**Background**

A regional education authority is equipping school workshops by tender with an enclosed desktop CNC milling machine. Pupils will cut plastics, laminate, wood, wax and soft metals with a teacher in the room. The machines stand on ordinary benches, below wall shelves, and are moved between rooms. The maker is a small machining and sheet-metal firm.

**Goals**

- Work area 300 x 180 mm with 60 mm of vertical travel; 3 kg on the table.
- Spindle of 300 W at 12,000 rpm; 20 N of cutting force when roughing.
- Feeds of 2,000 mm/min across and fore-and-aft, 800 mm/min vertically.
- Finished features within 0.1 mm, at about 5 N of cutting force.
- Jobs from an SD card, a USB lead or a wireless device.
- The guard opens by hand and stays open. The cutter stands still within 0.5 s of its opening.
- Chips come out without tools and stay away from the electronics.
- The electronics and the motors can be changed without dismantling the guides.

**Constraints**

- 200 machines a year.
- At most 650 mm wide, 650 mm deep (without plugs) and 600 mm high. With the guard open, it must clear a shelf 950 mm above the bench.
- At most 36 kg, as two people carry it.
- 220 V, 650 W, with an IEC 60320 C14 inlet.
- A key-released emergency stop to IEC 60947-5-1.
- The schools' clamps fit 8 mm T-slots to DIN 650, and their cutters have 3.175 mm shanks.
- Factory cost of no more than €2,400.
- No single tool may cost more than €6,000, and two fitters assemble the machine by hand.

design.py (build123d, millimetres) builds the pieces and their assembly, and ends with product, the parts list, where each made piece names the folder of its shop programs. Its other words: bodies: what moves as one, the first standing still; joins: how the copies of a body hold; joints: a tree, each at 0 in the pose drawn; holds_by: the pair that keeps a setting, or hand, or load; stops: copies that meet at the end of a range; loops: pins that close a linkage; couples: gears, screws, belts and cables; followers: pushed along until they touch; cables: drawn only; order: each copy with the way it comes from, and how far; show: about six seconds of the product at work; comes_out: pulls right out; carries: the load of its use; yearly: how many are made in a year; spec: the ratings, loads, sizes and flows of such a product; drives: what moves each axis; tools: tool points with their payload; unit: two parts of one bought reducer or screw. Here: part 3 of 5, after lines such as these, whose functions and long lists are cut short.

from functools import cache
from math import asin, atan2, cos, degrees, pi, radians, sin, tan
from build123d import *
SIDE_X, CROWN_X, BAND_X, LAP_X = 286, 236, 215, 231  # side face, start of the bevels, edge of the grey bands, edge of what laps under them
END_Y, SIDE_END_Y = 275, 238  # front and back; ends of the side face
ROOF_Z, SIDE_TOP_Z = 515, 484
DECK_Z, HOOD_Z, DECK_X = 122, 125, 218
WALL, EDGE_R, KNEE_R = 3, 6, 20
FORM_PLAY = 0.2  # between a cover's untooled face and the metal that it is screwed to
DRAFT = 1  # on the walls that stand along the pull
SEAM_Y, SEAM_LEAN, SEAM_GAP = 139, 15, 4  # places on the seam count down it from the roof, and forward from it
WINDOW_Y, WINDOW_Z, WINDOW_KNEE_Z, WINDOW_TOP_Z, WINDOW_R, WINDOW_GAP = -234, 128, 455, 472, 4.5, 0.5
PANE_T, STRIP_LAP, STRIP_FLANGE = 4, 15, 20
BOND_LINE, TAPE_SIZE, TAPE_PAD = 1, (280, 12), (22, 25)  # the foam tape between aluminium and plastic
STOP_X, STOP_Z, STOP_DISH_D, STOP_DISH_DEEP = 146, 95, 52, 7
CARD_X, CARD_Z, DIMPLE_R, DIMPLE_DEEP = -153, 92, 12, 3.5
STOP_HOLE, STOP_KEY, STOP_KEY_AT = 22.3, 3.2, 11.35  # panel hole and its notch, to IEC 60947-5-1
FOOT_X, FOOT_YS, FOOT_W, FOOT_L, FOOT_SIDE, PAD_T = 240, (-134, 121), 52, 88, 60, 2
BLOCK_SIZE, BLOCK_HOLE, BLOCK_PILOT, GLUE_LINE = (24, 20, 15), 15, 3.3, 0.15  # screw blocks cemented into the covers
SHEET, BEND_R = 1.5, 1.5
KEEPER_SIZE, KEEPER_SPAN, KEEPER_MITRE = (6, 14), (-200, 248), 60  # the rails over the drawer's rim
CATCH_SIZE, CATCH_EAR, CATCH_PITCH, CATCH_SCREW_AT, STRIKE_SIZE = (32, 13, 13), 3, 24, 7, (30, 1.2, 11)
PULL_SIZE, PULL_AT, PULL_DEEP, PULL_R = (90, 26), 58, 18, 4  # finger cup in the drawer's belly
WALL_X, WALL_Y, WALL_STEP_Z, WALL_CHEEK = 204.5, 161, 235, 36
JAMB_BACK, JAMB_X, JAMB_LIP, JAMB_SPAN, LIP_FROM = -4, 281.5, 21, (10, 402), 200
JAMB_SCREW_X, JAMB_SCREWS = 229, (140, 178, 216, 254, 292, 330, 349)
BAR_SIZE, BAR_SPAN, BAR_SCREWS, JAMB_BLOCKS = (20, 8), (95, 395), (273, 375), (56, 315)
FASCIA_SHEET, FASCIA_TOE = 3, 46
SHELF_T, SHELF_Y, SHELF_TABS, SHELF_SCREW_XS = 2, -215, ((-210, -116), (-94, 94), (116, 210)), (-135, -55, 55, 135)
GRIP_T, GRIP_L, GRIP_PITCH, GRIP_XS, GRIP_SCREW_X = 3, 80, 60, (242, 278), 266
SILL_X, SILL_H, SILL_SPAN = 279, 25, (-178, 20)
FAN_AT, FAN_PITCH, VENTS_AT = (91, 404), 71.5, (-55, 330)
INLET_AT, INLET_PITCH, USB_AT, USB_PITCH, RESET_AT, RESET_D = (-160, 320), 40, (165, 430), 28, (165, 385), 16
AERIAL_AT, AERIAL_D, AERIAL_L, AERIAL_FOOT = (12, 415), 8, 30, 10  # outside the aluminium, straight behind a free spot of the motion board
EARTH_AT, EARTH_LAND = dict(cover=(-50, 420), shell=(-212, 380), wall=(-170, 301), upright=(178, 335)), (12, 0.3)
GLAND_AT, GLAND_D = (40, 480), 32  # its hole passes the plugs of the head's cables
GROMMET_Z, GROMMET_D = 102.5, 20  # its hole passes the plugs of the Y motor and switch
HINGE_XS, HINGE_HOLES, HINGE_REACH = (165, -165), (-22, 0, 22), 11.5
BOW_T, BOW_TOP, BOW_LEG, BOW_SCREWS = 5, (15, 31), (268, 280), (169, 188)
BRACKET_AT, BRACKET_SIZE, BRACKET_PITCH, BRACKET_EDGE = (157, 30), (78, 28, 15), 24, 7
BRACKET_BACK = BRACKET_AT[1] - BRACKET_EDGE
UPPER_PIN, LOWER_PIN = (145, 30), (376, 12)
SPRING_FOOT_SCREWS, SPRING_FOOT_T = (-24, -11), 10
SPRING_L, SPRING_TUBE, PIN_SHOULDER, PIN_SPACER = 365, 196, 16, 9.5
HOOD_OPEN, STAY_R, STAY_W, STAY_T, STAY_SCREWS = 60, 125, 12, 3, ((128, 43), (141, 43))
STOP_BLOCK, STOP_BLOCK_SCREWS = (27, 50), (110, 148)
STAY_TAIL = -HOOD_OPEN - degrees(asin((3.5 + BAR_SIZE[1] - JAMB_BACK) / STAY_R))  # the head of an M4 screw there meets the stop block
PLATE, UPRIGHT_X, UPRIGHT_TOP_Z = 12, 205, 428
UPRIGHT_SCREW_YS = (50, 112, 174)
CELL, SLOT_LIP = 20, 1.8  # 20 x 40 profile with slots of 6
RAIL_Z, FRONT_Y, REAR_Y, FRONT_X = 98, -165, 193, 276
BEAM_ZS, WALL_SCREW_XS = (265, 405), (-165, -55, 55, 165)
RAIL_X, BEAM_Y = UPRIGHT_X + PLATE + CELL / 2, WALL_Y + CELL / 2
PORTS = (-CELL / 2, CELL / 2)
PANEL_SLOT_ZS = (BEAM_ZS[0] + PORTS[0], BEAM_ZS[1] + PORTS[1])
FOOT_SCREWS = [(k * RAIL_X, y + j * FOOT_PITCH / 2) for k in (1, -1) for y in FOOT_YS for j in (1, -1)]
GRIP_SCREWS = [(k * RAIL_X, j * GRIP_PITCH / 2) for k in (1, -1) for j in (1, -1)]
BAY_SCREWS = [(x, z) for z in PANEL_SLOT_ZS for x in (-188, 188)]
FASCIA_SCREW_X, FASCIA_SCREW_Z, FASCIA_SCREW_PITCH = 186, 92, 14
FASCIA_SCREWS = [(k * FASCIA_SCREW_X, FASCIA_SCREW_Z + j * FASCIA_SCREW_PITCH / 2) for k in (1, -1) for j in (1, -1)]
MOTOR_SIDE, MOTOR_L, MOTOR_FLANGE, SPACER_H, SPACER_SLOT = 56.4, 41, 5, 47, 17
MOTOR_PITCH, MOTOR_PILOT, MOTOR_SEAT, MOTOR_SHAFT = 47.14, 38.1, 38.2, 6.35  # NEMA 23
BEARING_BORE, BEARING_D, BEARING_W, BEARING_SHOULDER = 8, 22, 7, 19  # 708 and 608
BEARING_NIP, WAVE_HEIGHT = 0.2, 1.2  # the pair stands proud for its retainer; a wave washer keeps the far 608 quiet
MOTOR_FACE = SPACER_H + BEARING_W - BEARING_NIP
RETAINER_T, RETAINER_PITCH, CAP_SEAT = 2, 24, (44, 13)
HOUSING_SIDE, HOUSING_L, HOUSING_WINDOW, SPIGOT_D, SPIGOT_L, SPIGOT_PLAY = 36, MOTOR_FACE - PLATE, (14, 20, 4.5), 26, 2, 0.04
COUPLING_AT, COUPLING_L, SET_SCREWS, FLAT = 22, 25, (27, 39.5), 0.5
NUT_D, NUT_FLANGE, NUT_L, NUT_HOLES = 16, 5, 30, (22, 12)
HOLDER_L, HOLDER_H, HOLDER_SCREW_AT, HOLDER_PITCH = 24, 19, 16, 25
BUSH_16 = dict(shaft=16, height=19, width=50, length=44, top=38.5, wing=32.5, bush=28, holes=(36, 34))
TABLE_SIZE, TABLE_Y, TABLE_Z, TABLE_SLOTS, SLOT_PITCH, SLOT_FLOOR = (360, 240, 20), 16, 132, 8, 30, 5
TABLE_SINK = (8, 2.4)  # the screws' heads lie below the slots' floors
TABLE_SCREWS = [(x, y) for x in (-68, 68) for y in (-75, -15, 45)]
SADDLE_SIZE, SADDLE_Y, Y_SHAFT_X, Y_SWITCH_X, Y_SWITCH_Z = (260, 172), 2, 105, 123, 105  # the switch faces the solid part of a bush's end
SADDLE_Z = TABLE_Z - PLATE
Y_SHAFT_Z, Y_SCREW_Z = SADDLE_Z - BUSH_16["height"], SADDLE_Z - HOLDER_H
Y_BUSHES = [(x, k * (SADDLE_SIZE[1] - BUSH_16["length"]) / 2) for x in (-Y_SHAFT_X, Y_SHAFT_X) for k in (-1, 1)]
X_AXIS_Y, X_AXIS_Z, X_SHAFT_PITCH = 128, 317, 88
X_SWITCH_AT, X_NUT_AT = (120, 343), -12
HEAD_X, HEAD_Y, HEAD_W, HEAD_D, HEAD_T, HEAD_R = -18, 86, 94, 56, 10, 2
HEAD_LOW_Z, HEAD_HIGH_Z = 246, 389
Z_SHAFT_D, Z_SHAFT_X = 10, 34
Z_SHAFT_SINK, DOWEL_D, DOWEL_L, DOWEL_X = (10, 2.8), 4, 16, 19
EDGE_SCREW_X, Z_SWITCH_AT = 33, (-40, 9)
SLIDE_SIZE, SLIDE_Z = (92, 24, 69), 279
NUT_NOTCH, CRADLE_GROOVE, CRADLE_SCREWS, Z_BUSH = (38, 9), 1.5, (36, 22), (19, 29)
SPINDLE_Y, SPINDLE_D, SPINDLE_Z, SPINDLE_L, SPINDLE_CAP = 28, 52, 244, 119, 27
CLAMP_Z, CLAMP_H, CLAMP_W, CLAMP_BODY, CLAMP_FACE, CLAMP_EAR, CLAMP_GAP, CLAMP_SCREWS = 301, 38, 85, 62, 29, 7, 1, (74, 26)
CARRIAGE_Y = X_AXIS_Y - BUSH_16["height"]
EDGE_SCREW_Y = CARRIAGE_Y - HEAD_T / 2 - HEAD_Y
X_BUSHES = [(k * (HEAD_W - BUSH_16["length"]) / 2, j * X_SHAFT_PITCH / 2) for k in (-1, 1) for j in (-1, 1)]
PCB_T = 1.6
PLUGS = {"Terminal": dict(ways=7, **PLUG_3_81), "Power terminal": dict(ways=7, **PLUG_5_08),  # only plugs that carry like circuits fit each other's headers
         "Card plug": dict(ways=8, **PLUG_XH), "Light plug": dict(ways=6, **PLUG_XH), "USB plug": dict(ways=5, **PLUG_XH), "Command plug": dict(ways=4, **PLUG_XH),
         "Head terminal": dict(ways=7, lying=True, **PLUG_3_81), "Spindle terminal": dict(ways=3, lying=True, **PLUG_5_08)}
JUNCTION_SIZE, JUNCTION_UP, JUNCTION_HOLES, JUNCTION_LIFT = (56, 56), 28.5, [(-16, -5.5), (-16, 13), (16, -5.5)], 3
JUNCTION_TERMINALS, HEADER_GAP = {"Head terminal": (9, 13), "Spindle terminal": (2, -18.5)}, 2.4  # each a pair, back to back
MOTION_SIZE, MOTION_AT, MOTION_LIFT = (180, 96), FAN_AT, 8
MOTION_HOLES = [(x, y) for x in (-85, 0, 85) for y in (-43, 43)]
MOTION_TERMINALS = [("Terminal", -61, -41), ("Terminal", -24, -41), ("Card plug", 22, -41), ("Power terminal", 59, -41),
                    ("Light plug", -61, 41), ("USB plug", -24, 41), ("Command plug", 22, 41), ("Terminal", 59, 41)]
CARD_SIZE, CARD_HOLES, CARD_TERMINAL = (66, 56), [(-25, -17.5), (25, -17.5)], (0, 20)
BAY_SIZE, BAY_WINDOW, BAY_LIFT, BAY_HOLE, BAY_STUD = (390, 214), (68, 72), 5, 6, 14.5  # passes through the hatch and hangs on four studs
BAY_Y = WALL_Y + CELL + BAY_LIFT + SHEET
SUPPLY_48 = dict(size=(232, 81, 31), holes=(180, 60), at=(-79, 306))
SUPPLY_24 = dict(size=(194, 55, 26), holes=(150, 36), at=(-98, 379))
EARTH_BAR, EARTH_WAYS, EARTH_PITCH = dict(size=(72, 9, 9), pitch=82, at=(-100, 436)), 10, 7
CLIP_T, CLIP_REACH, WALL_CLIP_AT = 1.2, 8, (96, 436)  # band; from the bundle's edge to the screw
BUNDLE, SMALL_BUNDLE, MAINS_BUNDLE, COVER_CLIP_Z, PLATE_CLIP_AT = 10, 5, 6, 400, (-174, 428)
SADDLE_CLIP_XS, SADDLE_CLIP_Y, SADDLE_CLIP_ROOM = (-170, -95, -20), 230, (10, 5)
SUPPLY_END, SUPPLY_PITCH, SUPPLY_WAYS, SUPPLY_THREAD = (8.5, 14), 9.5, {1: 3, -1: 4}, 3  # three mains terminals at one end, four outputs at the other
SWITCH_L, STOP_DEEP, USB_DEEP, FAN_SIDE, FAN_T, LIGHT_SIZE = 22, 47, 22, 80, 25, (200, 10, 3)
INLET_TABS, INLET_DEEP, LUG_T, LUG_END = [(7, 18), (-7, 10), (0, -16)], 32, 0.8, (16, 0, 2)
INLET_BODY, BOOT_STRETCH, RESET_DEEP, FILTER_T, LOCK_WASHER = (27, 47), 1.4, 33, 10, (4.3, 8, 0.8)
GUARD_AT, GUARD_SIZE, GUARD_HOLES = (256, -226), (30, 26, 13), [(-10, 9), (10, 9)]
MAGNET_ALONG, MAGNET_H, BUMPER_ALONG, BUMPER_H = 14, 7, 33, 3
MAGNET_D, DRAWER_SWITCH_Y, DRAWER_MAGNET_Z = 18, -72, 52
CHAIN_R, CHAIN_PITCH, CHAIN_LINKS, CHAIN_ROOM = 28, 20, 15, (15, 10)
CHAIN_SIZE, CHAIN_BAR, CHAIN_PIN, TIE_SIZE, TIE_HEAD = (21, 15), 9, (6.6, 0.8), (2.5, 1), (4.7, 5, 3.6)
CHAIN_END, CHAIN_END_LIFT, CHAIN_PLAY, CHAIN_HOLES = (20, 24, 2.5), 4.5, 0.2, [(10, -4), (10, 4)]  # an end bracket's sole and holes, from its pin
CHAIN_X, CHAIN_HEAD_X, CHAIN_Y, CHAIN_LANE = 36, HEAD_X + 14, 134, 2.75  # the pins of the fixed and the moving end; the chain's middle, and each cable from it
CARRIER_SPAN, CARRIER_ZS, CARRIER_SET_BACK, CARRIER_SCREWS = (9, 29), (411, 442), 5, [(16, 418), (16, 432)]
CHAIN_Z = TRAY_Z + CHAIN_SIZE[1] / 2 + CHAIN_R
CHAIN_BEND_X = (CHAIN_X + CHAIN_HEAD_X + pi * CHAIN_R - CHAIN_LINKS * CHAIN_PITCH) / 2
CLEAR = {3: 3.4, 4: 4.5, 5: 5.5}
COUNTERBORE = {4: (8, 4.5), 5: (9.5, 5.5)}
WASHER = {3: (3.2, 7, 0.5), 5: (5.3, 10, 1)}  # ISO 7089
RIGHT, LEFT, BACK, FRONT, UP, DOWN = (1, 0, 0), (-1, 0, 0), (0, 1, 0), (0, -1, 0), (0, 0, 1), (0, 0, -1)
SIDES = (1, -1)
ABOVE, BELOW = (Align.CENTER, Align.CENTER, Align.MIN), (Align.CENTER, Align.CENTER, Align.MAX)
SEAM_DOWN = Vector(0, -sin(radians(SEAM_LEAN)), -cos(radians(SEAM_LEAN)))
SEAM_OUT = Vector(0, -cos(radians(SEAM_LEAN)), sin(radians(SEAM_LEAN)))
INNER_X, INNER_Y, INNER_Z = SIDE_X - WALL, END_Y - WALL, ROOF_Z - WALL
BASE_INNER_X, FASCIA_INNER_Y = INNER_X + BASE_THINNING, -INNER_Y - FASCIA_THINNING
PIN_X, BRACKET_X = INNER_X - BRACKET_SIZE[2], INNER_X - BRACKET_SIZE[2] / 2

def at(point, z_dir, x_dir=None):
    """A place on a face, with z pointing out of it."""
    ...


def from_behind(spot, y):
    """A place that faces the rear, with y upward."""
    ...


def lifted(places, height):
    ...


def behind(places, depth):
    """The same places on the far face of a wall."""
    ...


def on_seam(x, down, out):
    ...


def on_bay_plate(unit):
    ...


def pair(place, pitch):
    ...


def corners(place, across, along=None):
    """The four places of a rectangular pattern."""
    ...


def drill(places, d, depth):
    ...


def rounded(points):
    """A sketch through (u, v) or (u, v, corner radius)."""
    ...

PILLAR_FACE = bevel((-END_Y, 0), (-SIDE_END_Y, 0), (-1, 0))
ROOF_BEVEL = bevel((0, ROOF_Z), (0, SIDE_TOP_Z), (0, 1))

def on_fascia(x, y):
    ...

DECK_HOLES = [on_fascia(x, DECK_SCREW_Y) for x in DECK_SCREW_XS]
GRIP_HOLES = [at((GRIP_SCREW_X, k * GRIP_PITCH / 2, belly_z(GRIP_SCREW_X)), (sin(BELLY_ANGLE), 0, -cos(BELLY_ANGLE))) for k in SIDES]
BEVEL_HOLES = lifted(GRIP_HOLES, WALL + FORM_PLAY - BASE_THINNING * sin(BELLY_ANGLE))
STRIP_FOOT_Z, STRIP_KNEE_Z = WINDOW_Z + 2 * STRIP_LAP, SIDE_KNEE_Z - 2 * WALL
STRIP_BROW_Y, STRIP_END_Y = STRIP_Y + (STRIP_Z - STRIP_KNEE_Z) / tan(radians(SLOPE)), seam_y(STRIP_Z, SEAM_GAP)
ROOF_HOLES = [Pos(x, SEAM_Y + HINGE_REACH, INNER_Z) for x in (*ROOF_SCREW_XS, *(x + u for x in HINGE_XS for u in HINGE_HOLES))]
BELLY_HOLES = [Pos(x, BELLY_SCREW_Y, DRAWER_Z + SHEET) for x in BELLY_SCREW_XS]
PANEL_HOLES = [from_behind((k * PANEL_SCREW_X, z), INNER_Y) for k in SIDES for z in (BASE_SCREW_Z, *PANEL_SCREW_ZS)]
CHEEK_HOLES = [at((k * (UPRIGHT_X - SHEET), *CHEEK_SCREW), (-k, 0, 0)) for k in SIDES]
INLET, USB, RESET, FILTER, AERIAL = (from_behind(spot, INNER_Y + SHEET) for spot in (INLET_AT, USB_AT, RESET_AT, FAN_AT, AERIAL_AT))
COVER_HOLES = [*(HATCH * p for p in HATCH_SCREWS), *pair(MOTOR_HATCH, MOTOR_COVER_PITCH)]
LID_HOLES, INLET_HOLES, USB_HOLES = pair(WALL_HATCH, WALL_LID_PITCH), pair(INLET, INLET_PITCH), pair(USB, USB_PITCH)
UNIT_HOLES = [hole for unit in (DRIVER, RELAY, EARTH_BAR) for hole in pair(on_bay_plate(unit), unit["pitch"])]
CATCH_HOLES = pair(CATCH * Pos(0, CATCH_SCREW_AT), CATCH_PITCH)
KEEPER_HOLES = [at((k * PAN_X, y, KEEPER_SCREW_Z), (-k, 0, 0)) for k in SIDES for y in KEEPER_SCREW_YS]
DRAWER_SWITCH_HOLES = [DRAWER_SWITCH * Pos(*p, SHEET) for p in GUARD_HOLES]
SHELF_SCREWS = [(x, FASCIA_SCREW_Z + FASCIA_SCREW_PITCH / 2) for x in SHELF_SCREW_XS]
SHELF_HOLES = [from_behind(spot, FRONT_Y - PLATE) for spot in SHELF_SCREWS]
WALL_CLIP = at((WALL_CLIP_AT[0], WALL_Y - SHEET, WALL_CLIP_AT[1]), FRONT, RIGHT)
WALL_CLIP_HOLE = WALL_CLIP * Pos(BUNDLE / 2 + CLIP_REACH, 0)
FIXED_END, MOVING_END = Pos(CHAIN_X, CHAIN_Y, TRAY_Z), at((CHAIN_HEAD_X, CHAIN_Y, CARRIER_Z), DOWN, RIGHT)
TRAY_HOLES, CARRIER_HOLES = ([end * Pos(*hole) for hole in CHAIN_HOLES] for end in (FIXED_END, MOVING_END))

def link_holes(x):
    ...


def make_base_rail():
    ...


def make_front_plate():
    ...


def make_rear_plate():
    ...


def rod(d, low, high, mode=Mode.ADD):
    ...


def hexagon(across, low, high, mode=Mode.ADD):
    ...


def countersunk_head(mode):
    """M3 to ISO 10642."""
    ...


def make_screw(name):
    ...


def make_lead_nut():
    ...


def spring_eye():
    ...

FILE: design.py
def make_gas_spring_tube():
    with BuildPart() as tube:
        spring_eye()
        rod(15, 16, SPRING_TUBE)
        rod(12, 20, SPRING_TUBE - 10, Mode.SUBTRACT)
        rod(6.1, 20, SPRING_TUBE, Mode.SUBTRACT)
    return tube.part


def make_gas_spring_rod():
    piston = SPRING_L - SPRING_TUBE + 10
    with BuildPart() as plunger:
        spring_eye()
        rod(6, 16, piston)
        rod(11.9, piston, piston + 8)
    return plunger.part


def make_shoulder_screw():
    with BuildPart() as screw:
        rod(5, -9.5, 0)
        rod(5.98, 0, PIN_SHOULDER)
        rod(10, PIN_SHOULDER, PIN_SHOULDER + 4.5)
        hexagon(3, PIN_SHOULDER + 2, PIN_SHOULDER + 4.5, Mode.SUBTRACT)
    return screw.part


def make_bumper():
    with BuildPart() as bumper:
        Cone(4.2, 5, BUMPER_H, align=BELOW)
    return bumper.part


def make_stop_button_body():
    with BuildPart() as body:
        rod(29.5, 0, 11)
        fillet(body.edges().sort_by(Axis.Z)[-1], 1.2)
        rod(22, -13, 0)
        with Locations((0, STOP_KEY_AT)):
            Cylinder(1.5, 2, align=BELOW)  # the key against turning
        rod(24.2, 3, 11, Mode.SUBTRACT)
    return body.part


def make_stop_button_head():
    with BuildPart() as head:
        revolve(Plane.XZ * rounded([(0, 8), (12, 8), (12, 20), (19, 21), (19, 27, 2), (12, 29.5), (11, 29), (10, 30), (7.5, 30), (7.5, 20), (0, 20)]), Axis.Z)
    return head.part


def make_stop_button_lock():
    with BuildPart() as lock:
        rod(15, 20, 30.5)
        with Locations((0, 0, 30.5)):
            Box(2, 8, 12, mode=Mode.SUBTRACT)
    return lock.part


def make_stop_button_contacts():
    with BuildPart() as contacts:
        with Locations((0, 0, -13)):
            Box(29.5, 29.5, 6, align=BELOW)
        with Locations((0, 0, -19)), GridLocations(10, 0, 2, 1):
            Box(9.7, 38, STOP_DEEP - 19, align=BELOW)
        drill(corners(at((0, 0, -STOP_DEEP), DOWN, RIGHT), 10, 28), 6, 1)
    return contacts.part


def make_hood_switch():
    with BuildPart() as switch:
        Box(*GUARD_SIZE, align=BELOW)
        drill([Pos(*p) for p in GUARD_HOLES], 3, 7)
    return switch.part


def make_hood_magnet():
    with BuildPart() as magnet:
        rod(MAGNET_D, 0, MAGNET_H)
        drill([Pos(0, 0, MAGNET_H)], CLEAR[4], MAGNET_H)
        drill([Pos(0, 0, MAGNET_H)], 9, MAGNET_H / 2)
    return magnet.part


def make_supply(size, holes, at):
    """The mains terminals lie at +x under their clip-on cover, and the outputs at -x."""
    length, width, height = size
    with BuildPart() as supply:
        Box(*size, align=ABOVE)
        for end, ways in SUPPLY_WAYS.items():
            with Locations((end * length / 2, 0, 5)):
                Box(34, width, height, align=ABOVE, mode=Mode.SUBTRACT)
            with Locations((end * (length / 2 - SUPPLY_END[0]), 0, 0)):
                Box(13, SUPPLY_PITCH * ways, SUPPLY_END[1], align=ABOVE)
                with GridLocations(0, SUPPLY_PITCH, 1, ways + 1):
                    Box(13, 1.2, SUPPLY_END[1] + 5, align=ABOVE)
        with Locations((length / 2 - SUPPLY_END[0], 0, SUPPLY_END[1] + 5)):
            Box(2 * SUPPLY_END[0], SUPPLY_PITCH * SUPPLY_WAYS[1] + 3, 1, align=ABOVE)
        drill(corners(Rot(180, 0, 0), *holes), 3, SUPPLY_THREAD + 1)
    return supply.part


def make_flanged_unit(size, pitch, **place):
    """A case with two screw lugs, and a row of terminals along each long edge of its face."""
    with BuildPart() as unit:
        Box(*size, align=ABOVE)
        Box(pitch + 8, size[1] / 2, 3, align=ABOVE)
        with Locations((0, 0, size[2])), GridLocations(5, size[1] - 12, int(size[0] / 5) - 1, 2):
            Box(3, 3, 2, mode=Mode.SUBTRACT)
        drill([Pos(k * pitch / 2, 0, 3) for k in SIDES], CLEAR[3], 3)
    return unit.part


def make_earth_bar(size, pitch, **place):
    with BuildPart() as bar:
        Box(*size, align=ABOVE)
        Box(pitch + 8, size[1], 3, align=ABOVE)
        with Locations((0, 0, size[2])), GridLocations(EARTH_PITCH, 0, EARTH_WAYS, 1):
            Cylinder(2, 2, align=BELOW, mode=Mode.SUBTRACT)
        drill(pair(Pos(0, 0, 3), pitch), CLEAR[3], 3)
    return bar.part


def make_terminal(ways, pitch, rim, header, plug, lying=False):
    """A keyed header with its plug, which goes in along z; a lying one has its board at -y."""
    with BuildPart() as terminal:
        Box(ways * pitch + rim, *header, align=ABOVE)
        with Locations((0, max(0, plug[0] - header[0]) / 2 * (1 if lying else -1), header[1])):
            Box(ways * pitch, *plug, align=ABOVE)
        with Locations((0, 0, header[1] + plug[1])), GridLocations(pitch, 0, ways, 1):
            Box(0.7 * pitch, 0.7 * pitch, 2, mode=Mode.SUBTRACT)
        if lying:
            with Locations(at((0, plug[0] - header[0] / 2, header[1] + plug[1] / 2), BACK, RIGHT)), GridLocations(pitch, 0, ways, 1):
                Cylinder(0.35 * pitch, 2, mode=Mode.SUBTRACT)  # the clamping screws
    return terminal.part


def make_stepper_driver():
    """A carrier on its two socket strips, with a finned heat sink on its chip."""
    with BuildPart() as driver:
        with GridLocations(0, 12.7, 1, 2):
            Box(20.3, 2.5, 11, align=ABOVE)
        with Locations((0, 0, 11)):
            Box(20.3, 15.2, PCB_T, align=ABOVE)
            Box(14, 9, 12, align=ABOVE)
        with Locations((0, 0, 16)), GridLocations(2.6, 0, 5, 1):
            Box(1.6, 9, 7, align=ABOVE, mode=Mode.SUBTRACT)
    return driver.part


def make_mains_inlet():
    with BuildPart() as inlet:
        with BuildSketch():
            RectangleRounded(31, 51.5, 2)
            SlotOverall(INLET_PITCH + 10, 12)
        extrude(amount=3)
        with BuildSketch():
            RectangleRounded(*INLET_BODY, 2)
        extrude(amount=8 - INLET_DEEP)
        with Locations(*INLET_TABS):
            Box(4.8, 0.8, INLET_DEEP, align=BELOW)
        with Locations((0, -13.5, 3)):
            Box(24, 16, 17, align=BELOW, mode=Mode.SUBTRACT)
        with Locations((-7, -12, -14), (7, -12, -14), (0, -16, -14)):
            Box(2, 4, 13, align=ABOVE)
        with Locations((0, 0.3, 3)):
            Box(24, 7, 1, align=ABOVE)  # fuse drawer
        with Locations(Pos(0, 14, 3) * Rot(0, 9, 0)):
            Box(18, 11, 5)  # rocker
        lugs = [Pos(k * INLET_PITCH / 2, 0, 3) for k in SIDES]
        drill(lugs, CLEAR[3], 3)
        with Locations(*lugs):
            countersunk_head(Mode.SUBTRACT)
    return inlet.part


def make_inlet_boot():
    """Grips the inlet's body and shrouds its tabs; the leads leave upward."""
    with BuildPart() as boot:
        with BuildSketch(Plane.XY.offset(-SHEET)):
            RectangleRounded(INLET_BODY[0] + 3, INLET_BODY[1] + 3, 3.5)
        extrude(amount=-INLET_DEEP - 3)
        with BuildSketch():
            RectangleRounded(*(size - BOOT_STRETCH for size in INLET_BODY), 2)
        extrude(amount=-INLET_DEEP - 3, mode=Mode.SUBTRACT)
        with Locations((0, INLET_BODY[1] / 2, 2 - INLET_DEEP)):
            Box(19, 6, 5, mode=Mode.SUBTRACT)
    return boot.part


def make_reset_button():
    """Barrel and plunger in one"""
    with BuildPart() as button:
        rod(RESET_D + 2, 0, 2)
        rod(12, 0, 2.3)
        rod(RESET_D, -15, 0)
        rod(RESET_D - 2, 7 - RESET_DEEP, 0)
        with GridLocations(3, 0, 2, 1):
            Box(0.5, 2.8, RESET_DEEP, align=BELOW)
    return button.part


def make_aerial():
    """Stub and threaded foot in one"""
    with BuildPart() as aerial:
        rod(14, 0, 3)
        rod(10, 0, AERIAL_L)
        fillet(aerial.edges().sort_by(Axis.Z)[-1], 2)
        rod(AERIAL_D, -AERIAL_FOOT, 0)
    return aerial.part


def make_usb_socket():
    with BuildPart() as socket:
        with BuildSketch():
            SlotOverall(USB_PITCH + 10, 12)
        extrude(amount=-8)
        Box(17, 16, USB_DEEP, align=BELOW)
        Box(8.5, 7.8, 9, align=BELOW, mode=Mode.SUBTRACT)
        drill([Pos(k * USB_PITCH / 2, 0) for k in SIDES], 3, 8)
    return socket.part


def make_fan_frame():
    with BuildPart() as frame:
        with BuildSketch():
            RectangleRounded(FAN_SIDE, FAN_SIDE, 4)
            Circle(38.2, mode=Mode.SUBTRACT)
        extrude(amount=FAN_T)
        with PolarLocations(0, 2, angular_range=180):
            Box(FAN_SIDE - 2, 4, 3, align=ABOVE)
        rod(35, 0, 3)
        rod(8, 3, 18)
        drill(corners(Pos(0, 0, FAN_T), FAN_PITCH), 4.3, FAN_T)
    return frame.part


def make_fan_rotor():
    with BuildPart() as rotor:
        rod(35, 3.2, FAN_T - 2)
        with Locations(*[Rot(0, 0, 360 * k / 7) * Pos(25, 0, 13) * Rot(40, 0, 0) for k in range(7)]):
            Box(22, 18, 1.2)
        rod(8.1, 0, 18.1, Mode.SUBTRACT)
    return rotor.part


def make_fan_filter():
    with BuildPart() as frame:
        with BuildSketch():
            RectangleRounded(FAN_SIDE + 4, FAN_SIDE + 4, 5)
        extrude(amount=FILTER_T)
        rod(FAN_SIDE - 4, 0, FILTER_T, Mode.SUBTRACT)
        with Locations((0, 0, FILTER_T)), GridLocations(0, 7.5, 1, 8):
            Box(FAN_SIDE, 1.5, 2, align=BELOW)
        drill(corners(Pos(0, 0, FILTER_T), FAN_PITCH), CLEAR[4], FILTER_T)
        drill(corners(Pos(0, 0, FILTER_T), FAN_PITCH), COUNTERBORE[4][0], FILTER_T / 2)
    return frame.part


def make_cable_gland():
    """The halves of body, seal and dome nut in one"""
    with BuildPart() as gland:
        rod(GLAND_D + 4, 0, 30)
        fillet(gland.edges().sort_by(Axis.Z)[-1], 4)
        hexagon(GLAND_D + 6, 1, 6.5)
        hexagon(GLAND_D + 6, 7.5, 20)
        rod(GLAND_D, -9, 0)
        rod(13, -9, 30, Mode.SUBTRACT)
    return gland.part


def make_grommet():
    with BuildPart() as grommet:
        rod(GROMMET_D + 4, 0, 2)
        rod(GROMMET_D, -SHEET, 0)
        rod(GROMMET_D + 4, -SHEET - 2, -SHEET)
        rod(8, -SHEET - 2, 2, Mode.SUBTRACT)
    return grommet.part


def make_cable_saddle():
    """A self-adhesive clip; the cables run along x."""
    width, height = SADDLE_CLIP_ROOM
    with BuildPart() as clip:
        Box(20, 20, 2, align=ABOVE)
        Box(10, width + 2 * CLIP_T, 2 + height + CLIP_T, align=ABOVE)
        with Locations((0, 0, 2)):
            Box(10, width, height, align=ABOVE, mode=Mode.SUBTRACT)
    return clip.part


def make_drawer_pull():
    """A closed cup; its rim lies on z = 0, and a barb on each long wall snaps behind the sheet."""
    length, width = PULL_SIZE
    with BuildPart() as pull:
        with BuildSketch():
            RectangleRounded(length + 6, width + 6, PULL_R + 3)
        extrude(amount=SHEET)
        with BuildSketch():
            RectangleRounded(length - 0.2, width - 0.2, PULL_R)
        extrude(amount=-PULL_DEEP)
        barbs = [(width / 2 + 0.5, -SHEET - 0.15), (width / 2 - 0.2, -SHEET - 3)]
        extrude(Plane.YZ * rounded([*barbs, *((-y, z) for y, z in barbs[::-1])]), amount=10, both=True)
        with BuildSketch(Plane.XY.offset(SHEET)):
            RectangleRounded(length - 3, width - 3, PULL_R - 1.5)
        extrude(amount=-PULL_DEEP, mode=Mode.SUBTRACT)
        fillet(pull.edges().group_by(Axis.Z)[-1], 1)
    return pull.part


def make_drawer_catch():
    """The magnet's poles lie on y = 0."""
    length, depth, height = CATCH_SIZE
    with BuildPart() as catch:
        with Locations((0, depth, 0)):
            Box(length, depth - 1, CATCH_EAR, align=(Align.CENTER, Align.MAX, Align.MIN))
            Box(15, depth - 1, height, align=(Align.CENTER, Align.MAX, Align.MIN))
        with Locations((0, 1, height / 2)):
            Box(11, 2, 9)
        drill(pair(Pos(0, CATCH_SCREW_AT, CATCH_EAR), CATCH_PITCH), CLEAR[3], CATCH_EAR)
    return catch.part


def make_catch_strike():
    with BuildPart() as strike:
        with Locations((0, -STRIKE_SIZE[1] / 2, CATCH_SIZE[2] / 2)):
            Box(*STRIKE_SIZE)
        fillet(strike.edges().filter_by(Axis.Y), 2)
    return strike.part


def clip_screw(bundle):
    return Pos(bundle / 2 + CLIP_REACH, 0, 2 * CLIP_T)


def make_cable_clip(bundle):
    """A closed P-clip; the cables run along y."""
    axis = at((0, 0, bundle / 2 + CLIP_T), BACK)
    with BuildPart() as clip:
        Box(clip_screw(bundle).position.X + 5, 10, 2 * CLIP_T, align=(Align.MIN, Align.CENTER, Align.MIN))
        with Locations(axis):
            Cylinder(bundle / 2 + CLIP_T, 10)
            Cylinder(bundle / 2, 10, mode=Mode.SUBTRACT)
        drill([clip_screw(bundle)], 4.4, 2 * CLIP_T)
    return clip.part


def chain_bracket(lift, play):
    """An end bracket with its sole on z = 0; its cheeks snap onto the end link's pins."""
    (length, width, sole), (link, height) = CHAIN_END, CHAIN_SIZE
    with BuildPart(mode=Mode.PRIVATE) as bracket:
        cheek = [(-height / 2, 0), (length, 0), (length, sole), (height / 2, sole), (height / 2, lift + height, 7), (-height / 2, lift + height, 7)]
        extrude(Plane.XZ * rounded(cheek), amount=width / 2, both=True)
        with Locations((0, 0, sole)):
            Box(height, link + 2 * play, lift + height, align=ABOVE, mode=Mode.SUBTRACT)
        drill([Pos(*hole, sole) for hole in CHAIN_HOLES], CLEAR[3], sole)
    return bracket.part


def make_drag_chain():
    """The fixed end and the links; the first and the last have a tongue for a cable tie."""
    (width, height), bend, end = CHAIN_SIZE, CHAIN_BEND_X - CHAIN_X, CHAIN_HEAD_X - CHAIN_X
    low, level, high = (height / 2 + k * CHAIN_R for k in range(3))
    with BuildPart() as chain:
        with BuildLine(Plane.XZ) as middle:
            Line((0, low), (bend, low))
            ThreePointArc((bend, low), (bend - CHAIN_R, level), (bend, high))
            Line((bend, high), (end, high))
        with BuildSketch(Plane.YZ), Locations((0, low)):
            Rectangle(*CHAIN_SIZE)
            Rectangle(*CHAIN_ROOM, mode=Mode.SUBTRACT)
        sweep()
        pins = [at(middle.wire() @ (k / CHAIN_LINKS), BACK, middle.wire() % (k / CHAIN_LINKS)) for k in range(CHAIN_LINKS + 1)]
        with Locations(*pins):
            Box(CHAIN_PITCH - CHAIN_BAR, 2 * height, CHAIN_ROOM[0], mode=Mode.SUBTRACT)  # between the cross bars
        drill([*lifted(pins[1:], width / 2), *behind(pins[1:], width / 2)], *CHAIN_PIN)
        with Locations(*lifted([FIXED_END.inverse() * tie for tie in TIES], CHAIN_LANE)):
            Box(CHAIN_BAR, 4 * CHAIN_LANE, height / 2 - CHAIN_LANE, align=ABOVE)
        add(chain_bracket(0, 0))
    return chain.part


def make_drag_chain_end():
    """The moving end's bracket."""
    return chain_bracket(CHAIN_END_LIFT, CHAIN_PLAY)

def make_cable_tie():
    """Drawn tight round both cables, which run along x, and the chain's tongue above them."""
    (width, thick), half, top = TIE_SIZE, 2 * CHAIN_LANE, CHAIN_SIZE[1] / 2
    with BuildPart() as tie:
        bundle = rounded([(-half, -CHAIN_LANE, CHAIN_LANE), (half, -CHAIN_LANE, CHAIN_LANE), (half, top), (-half, top)])
        with BuildSketch(Plane.YZ):
            add(bundle)
            offset(amount=thick)
            add(bundle, mode=Mode.SUBTRACT)
        extrude(amount=width / 2, both=True)
        with Locations((0, 0, top)):
            Box(*TIE_HEAD, align=ABOVE)
    return tie.part


def make_pin(d, length):
    with BuildPart() as pin:
        rod(d, 0, length)
    return pin.part


def make_ring_terminal():
    with BuildPart() as lug:
        rod(8, 0, LUG_T)
        Box(LUG_END[0] / 2, 4, LUG_T, align=(Align.MIN, Align.CENTER, Align.MIN))
        with Locations((LUG_END[0], 0, 0)):
            Box(LUG_END[0] / 2, 4, 2 * LUG_END[2], align=(Align.MAX, Align.CENTER, Align.MIN))
        rod(4.3, 0, LUG_T, Mode.SUBTRACT)
    return lug.part


def make_tape(size):
    with BuildPart() as tape:
        Box(*size, BOND_LINE, align=ABOVE)
    return tape.part


def make_light_strip():
    with BuildPart() as strip:
        Box(*LIGHT_SIZE, align=BELOW)
    return strip.part


# ================================================================ where things sit: X, Y, Z in that order, and right before left
def on_pillar(hand, along, z):
    """A point inside a hood pillar's corner facet, and the way inward from it."""
    normal = PILLAR_FACE.z_dir
    point = Vector(SIDE_X, -SIDE_END_Y, z) + Vector(normal.Y, -normal.X) * along - normal * WALL
    return Vector(hand * point.X, point.Y, z), Vector(-hand * normal.X, -normal.Y)


def glazing_tapes(hand):
    """Inside the pillar, the roof bevel, and the window's front and top edges."""
    y, z, along, lap = (STRIP_BROW_Y + STRIP_END_Y) / 2, (STRIP_FOOT_Z + STRIP_KNEE_Z - STRIP_LAP) / 2, STRIP_LAP, (STRIP_LAP + WINDOW_GAP) / 2
    normal, inward = ROOF_BEVEL.z_dir, (-hand, 0, 0)
    roof = Vector(SIDE_X, y, SIDE_TOP_Z) + Vector(-normal.Z, 0, normal.X) * along - normal * WALL
    return [at(*on_pillar(hand, along, z), UP), at((hand * roof.X, y, roof.Z), (-hand * normal.X, 0, -normal.Z), BACK),
            at((hand * INNER_X, WINDOW_Y + lap, z), inward, UP), at((hand * INNER_X, y, WINDOW_TOP_Z - lap), inward, BACK)]


OUTER_X, MOTOR_Z = UPRIGHT_X + PLATE, HEAD_HIGH_Z + HEAD_T + SPACER_H
PLATE_FACES = [(REAR_Y + PLATE, BACK), (FRONT_Y - PLATE, FRONT)]
DRIVES = [at((OUTER_X - MOTOR_FACE, X_AXIS_Y, X_AXIS_Z), RIGHT, FRONT), at((0, REAR_Y - HOUSING_L, Y_SCREW_Z), BACK, RIGHT), at((HEAD_X, HEAD_Y, MOTOR_Z - MOTOR_FACE), UP, FRONT)]
THREADS = [UPRIGHT_X + OUTER_X - HOUSING_L - BEARING_W - WAVE_HEIGHT, REAR_Y - FRONT_Y - HOUSING_L, MOTOR_Z - MOTOR_FACE - HEAD_LOW_Z]
SET_SCREW_TOPS = [at((MOTOR_SHAFT / 2 - FLAT + 6, 0, z), RIGHT) for z in SET_SCREWS]
ROTORS = behind(DRIVES, -MOTOR_FACE)
MOTORS = [at(p.position, Plane(p).z_dir, leads) for p, leads in zip(ROTORS, (-SEAM_OUT, RIGHT, RIGHT))]
THRUST_BEARINGS = [p * Pos(0, 0, z) for p in DRIVES for z in (0, BEARING_W)]
FAR_BEARINGS = [p * Pos(0, 0, -length - BEARING_W) for p, length in zip(DRIVES, THREADS)]
RETAINERS, BEARING_CAP = [*behind(DRIVES[:2], 0), at((-OUTER_X, X_AXIS_Y, X_AXIS_Z), LEFT, FRONT)], DRIVES[2] * Pos(0, 0, BEARING_W)
HEAD_ENDS = [at((HEAD_X, HEAD_Y, z), way, RIGHT) for z, way in ((HEAD_HIGH_Z, UP), (HEAD_LOW_Z, DOWN))]
DOWELS = [Pos(HEAD_X + k * DOWEL_X, HEAD_Y + EDGE_SCREW_Y, z - DOWEL_L / 2) for z in (HEAD_HIGH_Z, HEAD_LOW_Z) for k in SIDES]
NUTS = [at((HEAD_X + X_NUT_AT, X_AXIS_Y, X_AXIS_Z), RIGHT, DOWN), at((0, SADDLE_Y + HOLDER_SCREW_AT, Y_SCREW_Z), BACK, RIGHT), Pos(HEAD_X, HEAD_Y, SLIDE_Z + SLIDE_SIZE[2] - NUT_NOTCH[1])]
SWITCH_NUTS = [at((-OUTER_X, *X_SWITCH_AT), LEFT), at((Y_SWITCH_X, REAR_Y + PLATE, Y_SWITCH_Z), BACK), Pos(HEAD_X, HEAD_Y, HEAD_HIGH_Z + HEAD_T) * Pos(*Z_SWITCH_AT)]
SWITCHES = [p * Pos(0, 0, 0.3 - t) for p, t in zip(SWITCH_NUTS, (PLATE, PLATE, HEAD_T))]
X_BLOCKS = [at((HEAD_X + x, CARRIAGE_Y, X_AXIS_Z + z), BACK, UP) for x, z in X_BUSHES]
Y_BLOCKS = [at((x, SADDLE_Y + y, SADDLE_Z), DOWN, RIGHT) for x, y in Y_BUSHES]
SPINDLE, CLAMP = Pos(HEAD_X, SPINDLE_Y, SPINDLE_Z), Pos(HEAD_X, SPINDLE_Y, CLAMP_Z)
UPRIGHT_SLOTS = [at((k * OUTER_X, y, RAIL_Z + z), (-k, 0, 0), BACK) for k in SIDES for y in UPRIGHT_SCREW_YS for z in PORTS]
FOOT_SLOTS, GRIP_SLOTS = ([at((x, y, RAIL_Z - CELL), DOWN, BACK) for x, y in spots] for spots in (FOOT_SCREWS, GRIP_SCREWS))
WALL_SLOTS = [at((x, WALL_Y, z), FRONT, RIGHT) for z in PANEL_SLOT_ZS for x in WALL_SCREW_XS]
WALL_WASHERS = lifted([*WALL_SLOTS[:4], WALL_SLOTS[7]], SHEET)  # the other three screws bear on the chain tray
BAY_SLOTS = [from_behind(spot, WALL_Y + CELL) for spot in BAY_SCREWS]
FEET = [Pos(k * FOOT_X, y) * Rot(0, 0, 90 - 90 * k) for k in SIDES for y in FOOT_YS]
HANDS = [Rot(0, 0, 0), Rot(0, 0, 180)]
FASCIA_BRACKETS = [at((k * FASCIA_SCREW_X, FRONT_Y - PLATE - SHELF_T, FASCIA_SCREW_Z), (0, 0, -k), (k, 0, 0)) for k in SIDES]
TAPE_PADS = [from_behind((k * (FASCIA_SCREW_X + FASCIA_TOE - TAPE_PAD[0] / 2), FASCIA_SCREW_Z), FASCIA_INNER_Y) for k in SIDES]
SILLS = [at((k * SILL_X, sum(SILL_SPAN) / 2, DECK_Z + (SIDE_X - SILL_X) * tan(radians(DRAFT))), (0, k, 0), (-k, 0, tan(radians(DRAFT)))) for k in SIDES]

HINGES = [at((x, SEAM_Y, INNER_Z), UP, FRONT) for x in HINGE_XS]
PINS = [at(on_seam(k * PIN_X, *pin), (-k, 0, 0)) for k in SIDES for pin in (UPPER_PIN, LOWER_PIN)]
EYES = [[on_seam(k * (PIN_X - (PIN_SHOULDER + PIN_SPACER) / 2), *pin) for pin in (UPPER_PIN, LOWER_PIN)] for k in SIDES]
SPRING_SHUT, SPRING_OPEN = ((Vector(*UPPER_PIN).rotate(Axis.Z, swing) - Vector(*LOWER_PIN)).length for swing in (0, HOOD_OPEN))
STAYS = [at(on_seam(k * (PIN_X - STAY_T / 2), 0, 0), LEFT, SEAM_DOWN) for k in SIDES]
STAY_STOPS = [at((stay * Rot(0, 0, STAY_TAIL) * Pos(STAY_R, 0, k * STAY_T / 2)).position, (-k, 0, 0), UP) for stay, k in zip(STAYS, SIDES)]
JAMB_BARS = [at(on_seam(k * OUTER_X, 0, JAMB_BACK - BAR_SIZE[1] / 2), SEAM_OUT * -k, (k, 0, 0)) for k in SIDES]

STOP_BUTTON = at((STOP_X, STOP_DISH_DEEP - END_Y, STOP_Z), FRONT, RIGHT)
CARD = Pos(CARD_X, FASCIA_INNER_Y + BLOCK_HOLE - CARD_HOLES[0][1], CARD_Z - 2 * PCB_T)
JUNCTION = at((HEAD_X + HEAD_D / 2 + JUNCTION_LIFT, HEAD_Y, MOTOR_Z - SPACER_H + JUNCTION_UP), RIGHT, BACK)
MOTION = from_behind(MOTION_AT, BAY_Y - SHEET + MOTION_LIFT)
TERMINALS = [  # kind, board, place; on the head, the front one of each pair comes first
    *((kind, "Motion board-1", MOTION * Pos(x, y, PCB_T)) for kind, x, y in MOTION_TERMINALS),
    *((kind, "Junction board-1", JUNCTION * at((x + k * HEADER_GAP / 2, y, PCB_T + PLUGS[kind]["header"][0] / 2), (k, 0, 0), (0, k, 0))) for kind, (x, y) in JUNCTION_TERMINALS.items() for k in (-1, 1)),
    ("Card plug", "Card board-1", CARD * Pos(*CARD_TERMINAL, PCB_T))]
SUPPLY_HOLES = [hole for supply in (SUPPLY_48, SUPPLY_24) for hole in behind(corners(on_bay_plate(supply), *supply["holes"]), SHEET)]
FAN = from_behind(FAN_AT, INNER_Y - FAN_T)  # blows filtered air onto the stepper drivers, and keeps the bay's pressure above the work space's
STUDS = [at((EARTH_AT[name][0], y, EARTH_AT[name][1]), way, lug) for name, y, way, lug in (
    ("cover", INNER_Y + SHEET, FRONT, LEFT), ("shell", INNER_Y, FRONT, UP), ("wall", WALL_Y - SHEET, BACK, UP))]
EARTH_POINTS = [*lifted(STUDS, SHEET), at((EARTH_LAND[1] - OUTER_X, *EARTH_AT["upright"]), LEFT, UP)]
EARTH_LUGS = lifted(EARTH_POINTS, LOCK_WASHER[2])
TIES = [at((x - TIE_SIZE[0], CHAIN_Y, CHAIN_Z - k * CHAIN_R), (0, 0, k), RIGHT) for x, k in zip((CHAIN_X, CHAIN_HEAD_X), SIDES)]
CLIPS = [  # bundle, place: on the inner wall, and on the ends of the rear cross plate
    (BUNDLE, WALL_CLIP),
    *((bundle, at((k * (RAIL_X + CELL / 2), REAR_Y + PLATE / 2, RAIL_Z - clip_screw(bundle).position.X), (k, 0, 0), UP)) for bundle, k in zip((BUNDLE, SMALL_BUNDLE), SIDES))]
GUARD = on_fascia(*GUARD_AT) * Pos(0, 0, -WALL)
LIGHT = Pos(0, SEAM_Y + HINGE_REACH, INNER_Z - 2 * SHEET)

BUMPER_SPOTS = [point + inward * BLOCK_HOLE for point, inward in (on_pillar(k, BUMPER_ALONG, 0) for k in SIDES)]
BUMPER_Z = on_fascia(0, BUMPER_SPOTS[0].Y).position.Z + BUMPER_H
BLOCKS = {
    "base": [at((k * BASE_INNER_X, FRONT_Y + BLOCK_SIZE[2] / 2, RAIL_Z), FRONT, (-k, 0, 0)) for k in SIDES],
    "jamb": [at(on_seam(k * (INNER_X - GLUE_LINE), s, JAMB_BACK - BLOCK_SIZE[2] / 2), SEAM_OUT, (-k, 0, 0)) for k in SIDES for s in JAMB_BLOCKS],
    "card": [at((CARD_X + x, FASCIA_INNER_Y, CARD.position.Z - BLOCK_SIZE[2] / 2), UP, BACK) for x, _ in CARD_HOLES],
    "bumper": [at(point, inward.cross(Vector(UP)), inward) for point, inward in (on_pillar(k, BUMPER_ALONG, BUMPER_Z + BLOCK_SIZE[1] / 2) for k in SIDES)],
    "magnet": [at(point, DOWN, inward) for point, inward in [on_pillar(1, MAGNET_ALONG, DECK_Z + MAGNET_H + BLOCK_SIZE[2] / 2)]]}


def on_blocks(kind, thickness):
    return [p * Pos(BLOCK_HOLE, 0, BLOCK_SIZE[2] / 2 + thickness) for p in BLOCKS[kind]]


SCREWS = {  # name: standard, body, places. Those of the frame, drives, head and table that run in metal go in with medium thread locker.
    "Upright screw": ("ISO4762 M5x12", "frame", lifted(UPRIGHT_SLOTS, PLATE - COUNTERBORE[5][1])),
    "Rail screw": ("ISO4762 M5x25", "frame", [at((k * RAIL_X, y, RAIL_Z + z), way) for y, way in PLATE_FACES for k in SIDES for z in PORTS]),
    "Squaring screw": ("ISO4762 M5x25", "frame", pair(from_behind((0, RAIL_Z), REAR_Y + PLATE), 2 * UPRIGHT_X + PLATE)),
    "Beam screw": ("ISO4762 M5x25", "frame", [at((k * OUTER_X, BEAM_Y, beam + z), (k, 0, 0)) for k in SIDES for beam in BEAM_ZS for z in PORTS]),
    "X shaft screw": ("ISO4762 M5x16", "frame", [at((k * OUTER_X, X_AXIS_Y, X_AXIS_Z + j * X_SHAFT_PITCH / 2), (k, 0, 0)) for k in SIDES for j in SIDES]),
    "Y shaft screw": ("ISO4762 M5x16", "frame", [at((k * Y_SHAFT_X, y, Y_SHAFT_Z), way) for y, way in PLATE_FACES for k in SIDES]),
    "Motor screw": ("ISO4762 M5x16", "frame", [p for motor in lifted(behind(MOTORS[:2], 0), MOTOR_FLANGE) for p in corners(motor, MOTOR_PITCH)]),
    "Housing screw": ("ISO4762 M3x50", "frame", [p for plate in lifted(RETAINERS[:2], RETAINER_T) for p in corners(plate, RETAINER_PITCH)]),
    "End cap screw": ("ISO4762 M3x8", "frame", corners(RETAINERS[2] * Pos(0, 0, RETAINER_T), RETAINER_PITCH)),
    "Foot screw": ("ISO7380 M5x10", "frame", lifted(FOOT_SLOTS, SHEET + WALL)),
    "Grip screw": ("ISO7380 M5x10", "frame", lifted(GRIP_SLOTS, SHEET + GRIP_T)),
    "Bevel screw": ("ISO7380 M4x10", "frame", [hand * hole for hand in HANDS for hole in BEVEL_HOLES]),
    "Drawer rail screw": ("ISO7380 M3x10", "frame", lifted(KEEPER_HOLES, KEEPER_SIZE[0])),
    "Drawer switch screw": ("ISO7380 M3x12", "frame", lifted(DRAWER_SWITCH_HOLES, KEEPER_SIZE[0])),
    "Catch screw": ("ISO7380 M3x8", "frame", lifted(CATCH_HOLES, CATCH_EAR)),
    "Wall screw": ("ISO7380 M5x8", "frame", [*lifted(WALL_WASHERS, WASHER[5][2]), *lifted(WALL_SLOTS[4:7], 2 * SHEET)]),
    "Cheek screw": ("ISO7380 M4x10", "frame", CHEEK_HOLES),
    "Bay plate screw": ("ISO4026 M5x20", "frame", lifted(BAY_SLOTS, BAY_STUD)),  # studs, locked in their slot nuts by the threaded spacers
    "Bar screw": ("ISO4762 M4x30", "frame", [bar * at((BAR_SIZE[0], s, 0), RIGHT) for bar in JAMB_BARS for s in BAR_SCREWS]),
    "Stop block screw": ("ISO4762 M4x55", "frame", [bar * at((BAR_SIZE[0] + STOP_BLOCK[0], s, 0), RIGHT) for bar in JAMB_BARS for s in STOP_BLOCK_SCREWS]),
    "Jamb screw": ("ISO7380 M4x8", "frame", [at(on_seam(k * JAMB_SCREW_X, s, JAMB_BACK + SHEET), SEAM_OUT) for k in SIDES for s in JAMB_SCREWS]),
    "Spring foot screw": ("ISO7380 M4x8", "frame", [at(on_seam(k * (PIN_X + SPRING_FOOT_T / 2), LOWER_PIN[0] + s, JAMB_BACK), -SEAM_OUT) for k in SIDES for s in SPRING_FOOT_SCREWS]),
    "Shell screw": ("ISO7380 M4x6", "frame", [*ROOF_HOLES[:2], *behind(BELLY_HOLES, 2 * SHEET)]),
    "Panel screw": ("ISO7380 M4x8", "frame", lifted(PANEL_HOLES, WALL + 0.2)),
    "Hatch screw": ("ISO7380 M4x6", "frame", lifted(COVER_HOLES, SHEET)),
    "Lid screw": ("ISO7380 M4x6", "frame", lifted(LID_HOLES, SHEET)),
    "Fascia screw": ("ISO4762 M4x20", "frame", [from_behind(spot, FRONT_Y) for spot in (*FASCIA_SCREWS, *SHELF_SCREWS)]),
    "Deck screw": ("ISO10642 M3x8", "frame", DECK_HOLES),
    "Base block screw": ("TAPPING 4.2x25", "frame", on_blocks("base", PLATE)),
    "Jamb block screw": ("TAPPING 4.2x13", "frame", on_blocks("jamb", SHEET)),
    "Card board screw": ("TAPPING 4.2x13", "frame", on_blocks("card", PCB_T)),
    "Roof hinge screw": ("ISO7380 M4x8", "frame", lifted(ROOF_HOLES[2:], SHEET)),
    "Spindle supply screw": ("ISO7380 M3x5", "frame", lifted(SUPPLY_HOLES[:4], WASHER[3][2])),  # the washers keep these screws within the depth that the supplies allow
    "Motion supply screw": ("ISO7380 M3x5", "frame", lifted(SUPPLY_HOLES[4:], WASHER[3][2])),
    "Lug screw": ("ISO7380 M3x8", "frame", lifted(UNIT_HOLES, 3)),
    "Motion board screw": ("ISO7380 M3x6", "frame", [MOTION * Pos(*p, PCB_T) for p in MOTION_HOLES]),
    "Inlet screw": ("ISO10642 M3x8", "frame", lifted(INLET_HOLES, 3)),
    "Socket screw": ("ISO7380 M3x8", "frame", USB_HOLES),
    "Earth screw": ("ISO4762 M4x10", "frame", lifted(EARTH_LUGS[-1:], LUG_T)),
    "Wall earth screw": ("ISO7380 M4x12", "frame", behind(STUDS[2:], 0)),
    "Clip screw": ("ISO7380 M4x10", "frame", [place * clip_screw(bundle) for bundle, place in CLIPS]),
    "Fixed end screw": ("ISO7380 M3x6", "frame", lifted(TRAY_HOLES, CHAIN_END[2])),
    "Fan screw": ("ISO7380 M4x40", "frame", corners(FILTER * Pos(0, 0, FILTER_T / 2), FAN_PITCH)),
    "Hood switch screw": ("ISO7380 M3x8", "frame", [GUARD * Pos(*p, WALL) for p in GUARD_HOLES]),
    "Hood hinge screw": ("ISO7380 M4x12", "hood", [hinge * Pos(HINGE_REACH, 0, SHEET) for hinge in HINGES]),
    "Link hinge screw": ("ISO7380 M4x20", "hood", [hinge * Pos(HINGE_REACH, u, SHEET) for hinge in HINGES for u in HINGE_HOLES[::2]]),
    "Link screw": ("ISO4762 M4x12", "hood", [place for x in HINGE_XS for place in lifted(link_holes(x), BOW_T)]),
    "Window screw": ("ISO7380 M4x12", "hood", [at(on_seam(k * SIDE_X, BRACKET_AT[0] + j * BRACKET_PITCH, BRACKET_AT[1]), (k, 0, 0)) for k in SIDES for j in (-1, 0, 1)]),
    "Stay screw": ("ISO7380 M4x10", "hood", [at(on_seam(k * (PIN_X - STAY_T), *p), (-k, 0, 0)) for k in SIDES for p in STAY_SCREWS]),
    "Stay stop screw": ("ISO4762 M4x10", "hood", STAY_STOPS),
    "Bow screw": ("ISO7380 M4x35", "hood", [at(on_seam(k * BRACKET_X, s, BRACKET_BACK + BRACKET_SIZE[1]), SEAM_OUT) for k in SIDES for s in BOW_SCREWS]),
    "Magnet screw": ("TAPPING 4.2x13", "hood", on_blocks("magnet", MAGNET_H / 2)),
    "X set screw": ("ISO4026 M4x6", "x screw", [DRIVES[0] * p for p in SET_SCREW_TOPS]),
    "Y set screw": ("ISO4026 M4x6", "y screw", [DRIVES[1] * p for p in SET_SCREW_TOPS]),
    "Z set screw": ("ISO4026 M4x6", "z screw", [DRIVES[2] * p for p in SET_SCREW_TOPS]),
    "X nut screw": ("ISO4762 M3x10", "carriage", corners(NUTS[0] * Pos(0, 0, NUT_FLANGE), *NUT_HOLES)),
    "Y nut screw": ("ISO4762 M3x10", "table", corners(NUTS[1] * Pos(0, 0, NUT_FLANGE), *NUT_HOLES)),
    "Z nut screw": ("ISO4762 M3x10", "slide", corners(NUTS[2] * Pos(0, 0, NUT_FLANGE), *NUT_HOLES)),
    "X holder screw": ("ISO4762 M4x12", "carriage", [NUTS[0] * at((k * HOLDER_PITCH / 2, COUNTERBORE[4][1] - HEAD_T - HOLDER_H, -HOLDER_SCREW_AT), FRONT) for k in SIDES]),
    "Y holder screw": ("ISO4762 M4x16", "table", [NUTS[1] * at((k * HOLDER_PITCH / 2, COUNTERBORE[4][1] - PLATE - HOLDER_H, -HOLDER_SCREW_AT), FRONT) for k in SIDES]),
    "X bush screw": ("ISO4762 M5x16", "carriage", [p for block in behind(X_BLOCKS, HEAD_T - COUNTERBORE[5][1]) for p in corners(block, *BUSH_16["holes"])]),
    "Y bush screw": ("ISO4762 M5x16", "table", [p for block in behind(Y_BLOCKS, PLATE - COUNTERBORE[5][1]) for p in corners(block, *BUSH_16["holes"])]),
    "Table screw": ("ISO7380 M4x10", "table", [Pos(x, TABLE_Y + y, TABLE_Z + SLOT_FLOOR - TABLE_SINK[1]) for x, y in TABLE_SCREWS]),
    "Edge screw": ("ISO4762 M4x16", "carriage", [at((HEAD_X + k * EDGE_SCREW_X, HEAD_Y + EDGE_SCREW_Y, z), way) * Pos(0, 0, HEAD_T - COUNTERBORE[4][1])
                                                 for z, way in ((HEAD_HIGH_Z, UP), (HEAD_LOW_Z, DOWN)) for k in SIDES]),
    "Z motor screw": ("ISO4762 M5x60", "carriage", corners(Pos(HEAD_X, HEAD_Y, MOTOR_Z + MOTOR_FLANGE), MOTOR_PITCH)),
    "Z retainer screw": ("ISO4762 M3x16", "carriage", corners(BEARING_CAP * Pos(0, 0, BEARING_W + RETAINER_T), RETAINER_PITCH)),
    "Z shaft screw": ("ISO7380 M5x12", "carriage", [place for end in lifted(HEAD_ENDS, HEAD_T - Z_SHAFT_SINK[1]) for place in pair(end, 2 * Z_SHAFT_X)]),
    "Junction board screw": ("ISO7380 M3x10", "carriage", [JUNCTION * Pos(*p, PCB_T) for p in JUNCTION_HOLES]),
    "Carrier screw, thread lock": ("ISO7380 M4x8", "carriage", [from_behind((HEAD_X + x, z), HEAD_Y + HEAD_D / 2 + SHEET) for x, z in CARRIER_SCREWS]),
    "Moving end screw": ("ISO7380 M3x6", "carriage", lifted(CARRIER_HOLES, CHAIN_END[2])),
    "Cradle screw": ("ISO4762 M4x25", "slide", corners(from_behind((HEAD_X, CLAMP_Z), HEAD_Y + SLIDE_SIZE[1] / 2 - COUNTERBORE[4][1]), *CRADLE_SCREWS)),
    "Clamp screw": ("ISO4762 M4x16", "slide", corners(CLAMP * at((0, -CLAMP_EAR, 0), FRONT, RIGHT), *CLAMP_SCREWS))}
CLINCH_NUTS = {  # size: the sheets that they are pressed into, with their places
    4: {"Inner wall-1": [*behind(ROOF_HOLES, 2 * SHEET), *behind([*LID_HOLES, WALL_CLIP_HOLE], SHEET)],
        "Back shell-1": [*BELLY_HOLES, *behind([*PANEL_HOLES, *COVER_HOLES], SHEET)],
        **{f"Fascia bracket-{n}": [bracket * at((0, FASCIA_SHEET, k * FASCIA_SCREW_PITCH / 2), BACK) for k in SIDES] for n, bracket in enumerate(FASCIA_BRACKETS, 1)},
        "Fascia shelf-1": behind(SHELF_HOLES, SHELF_T),
        **{f"Grip bracket-{n}": [hand * place for place in behind(GRIP_HOLES, GRIP_T)] for n, hand in enumerate(HANDS, 1)}},
    3: {"Bay plate-1": behind(UNIT_HOLES, SHEET), "Bay cover-1": behind(INLET_HOLES, SHEET), "Inner wall-1": behind(CATCH_HOLES, SHEET),
        "Bottom pan-1": behind(KEEPER_HOLES, SHEET), "Fascia shelf-1": behind(DECK_HOLES, WALL + FORM_PLAY + SHELF_T),
        "Chain tray-1": behind(TRAY_HOLES, SHEET), "Chain carrier-1": behind(CARRIER_HOLES, SHEET)}}
CLINCHED = [(f"Clinch nut M{d}-{n}", sheet, place) for d, sheets in CLINCH_NUTS.items()
            for n, (sheet, place) in enumerate(((sheet, place) for sheet, places in sheets.items() for place in places), 1)]


def screws(name):
    standard, _, places = SCREWS[name]
    return [place * make_screw(standard) for place in places]


def each(places, piece):
    return [place * piece for place in places]


def terminals(name):
    return each([place for kind, _, place in TERMINALS if kind == name], make_terminal(**PLUGS[name]))


if __name__ == "__main__":
    lead_nut = make_lead_nut()
    assembly = Compound(children=[
        *each([from_behind((k * RAIL_X, RAIL_Z), (FRONT_Y + REAR_Y) / 2) for k in SIDES], make_base_rail()),  # Base rail
        Pos(0, FRONT_Y, 0) * make_front_plate(),  # Front plate-1
        Pos(0, REAR_Y, 0) * make_rear_plate(),  # Rear plate-1
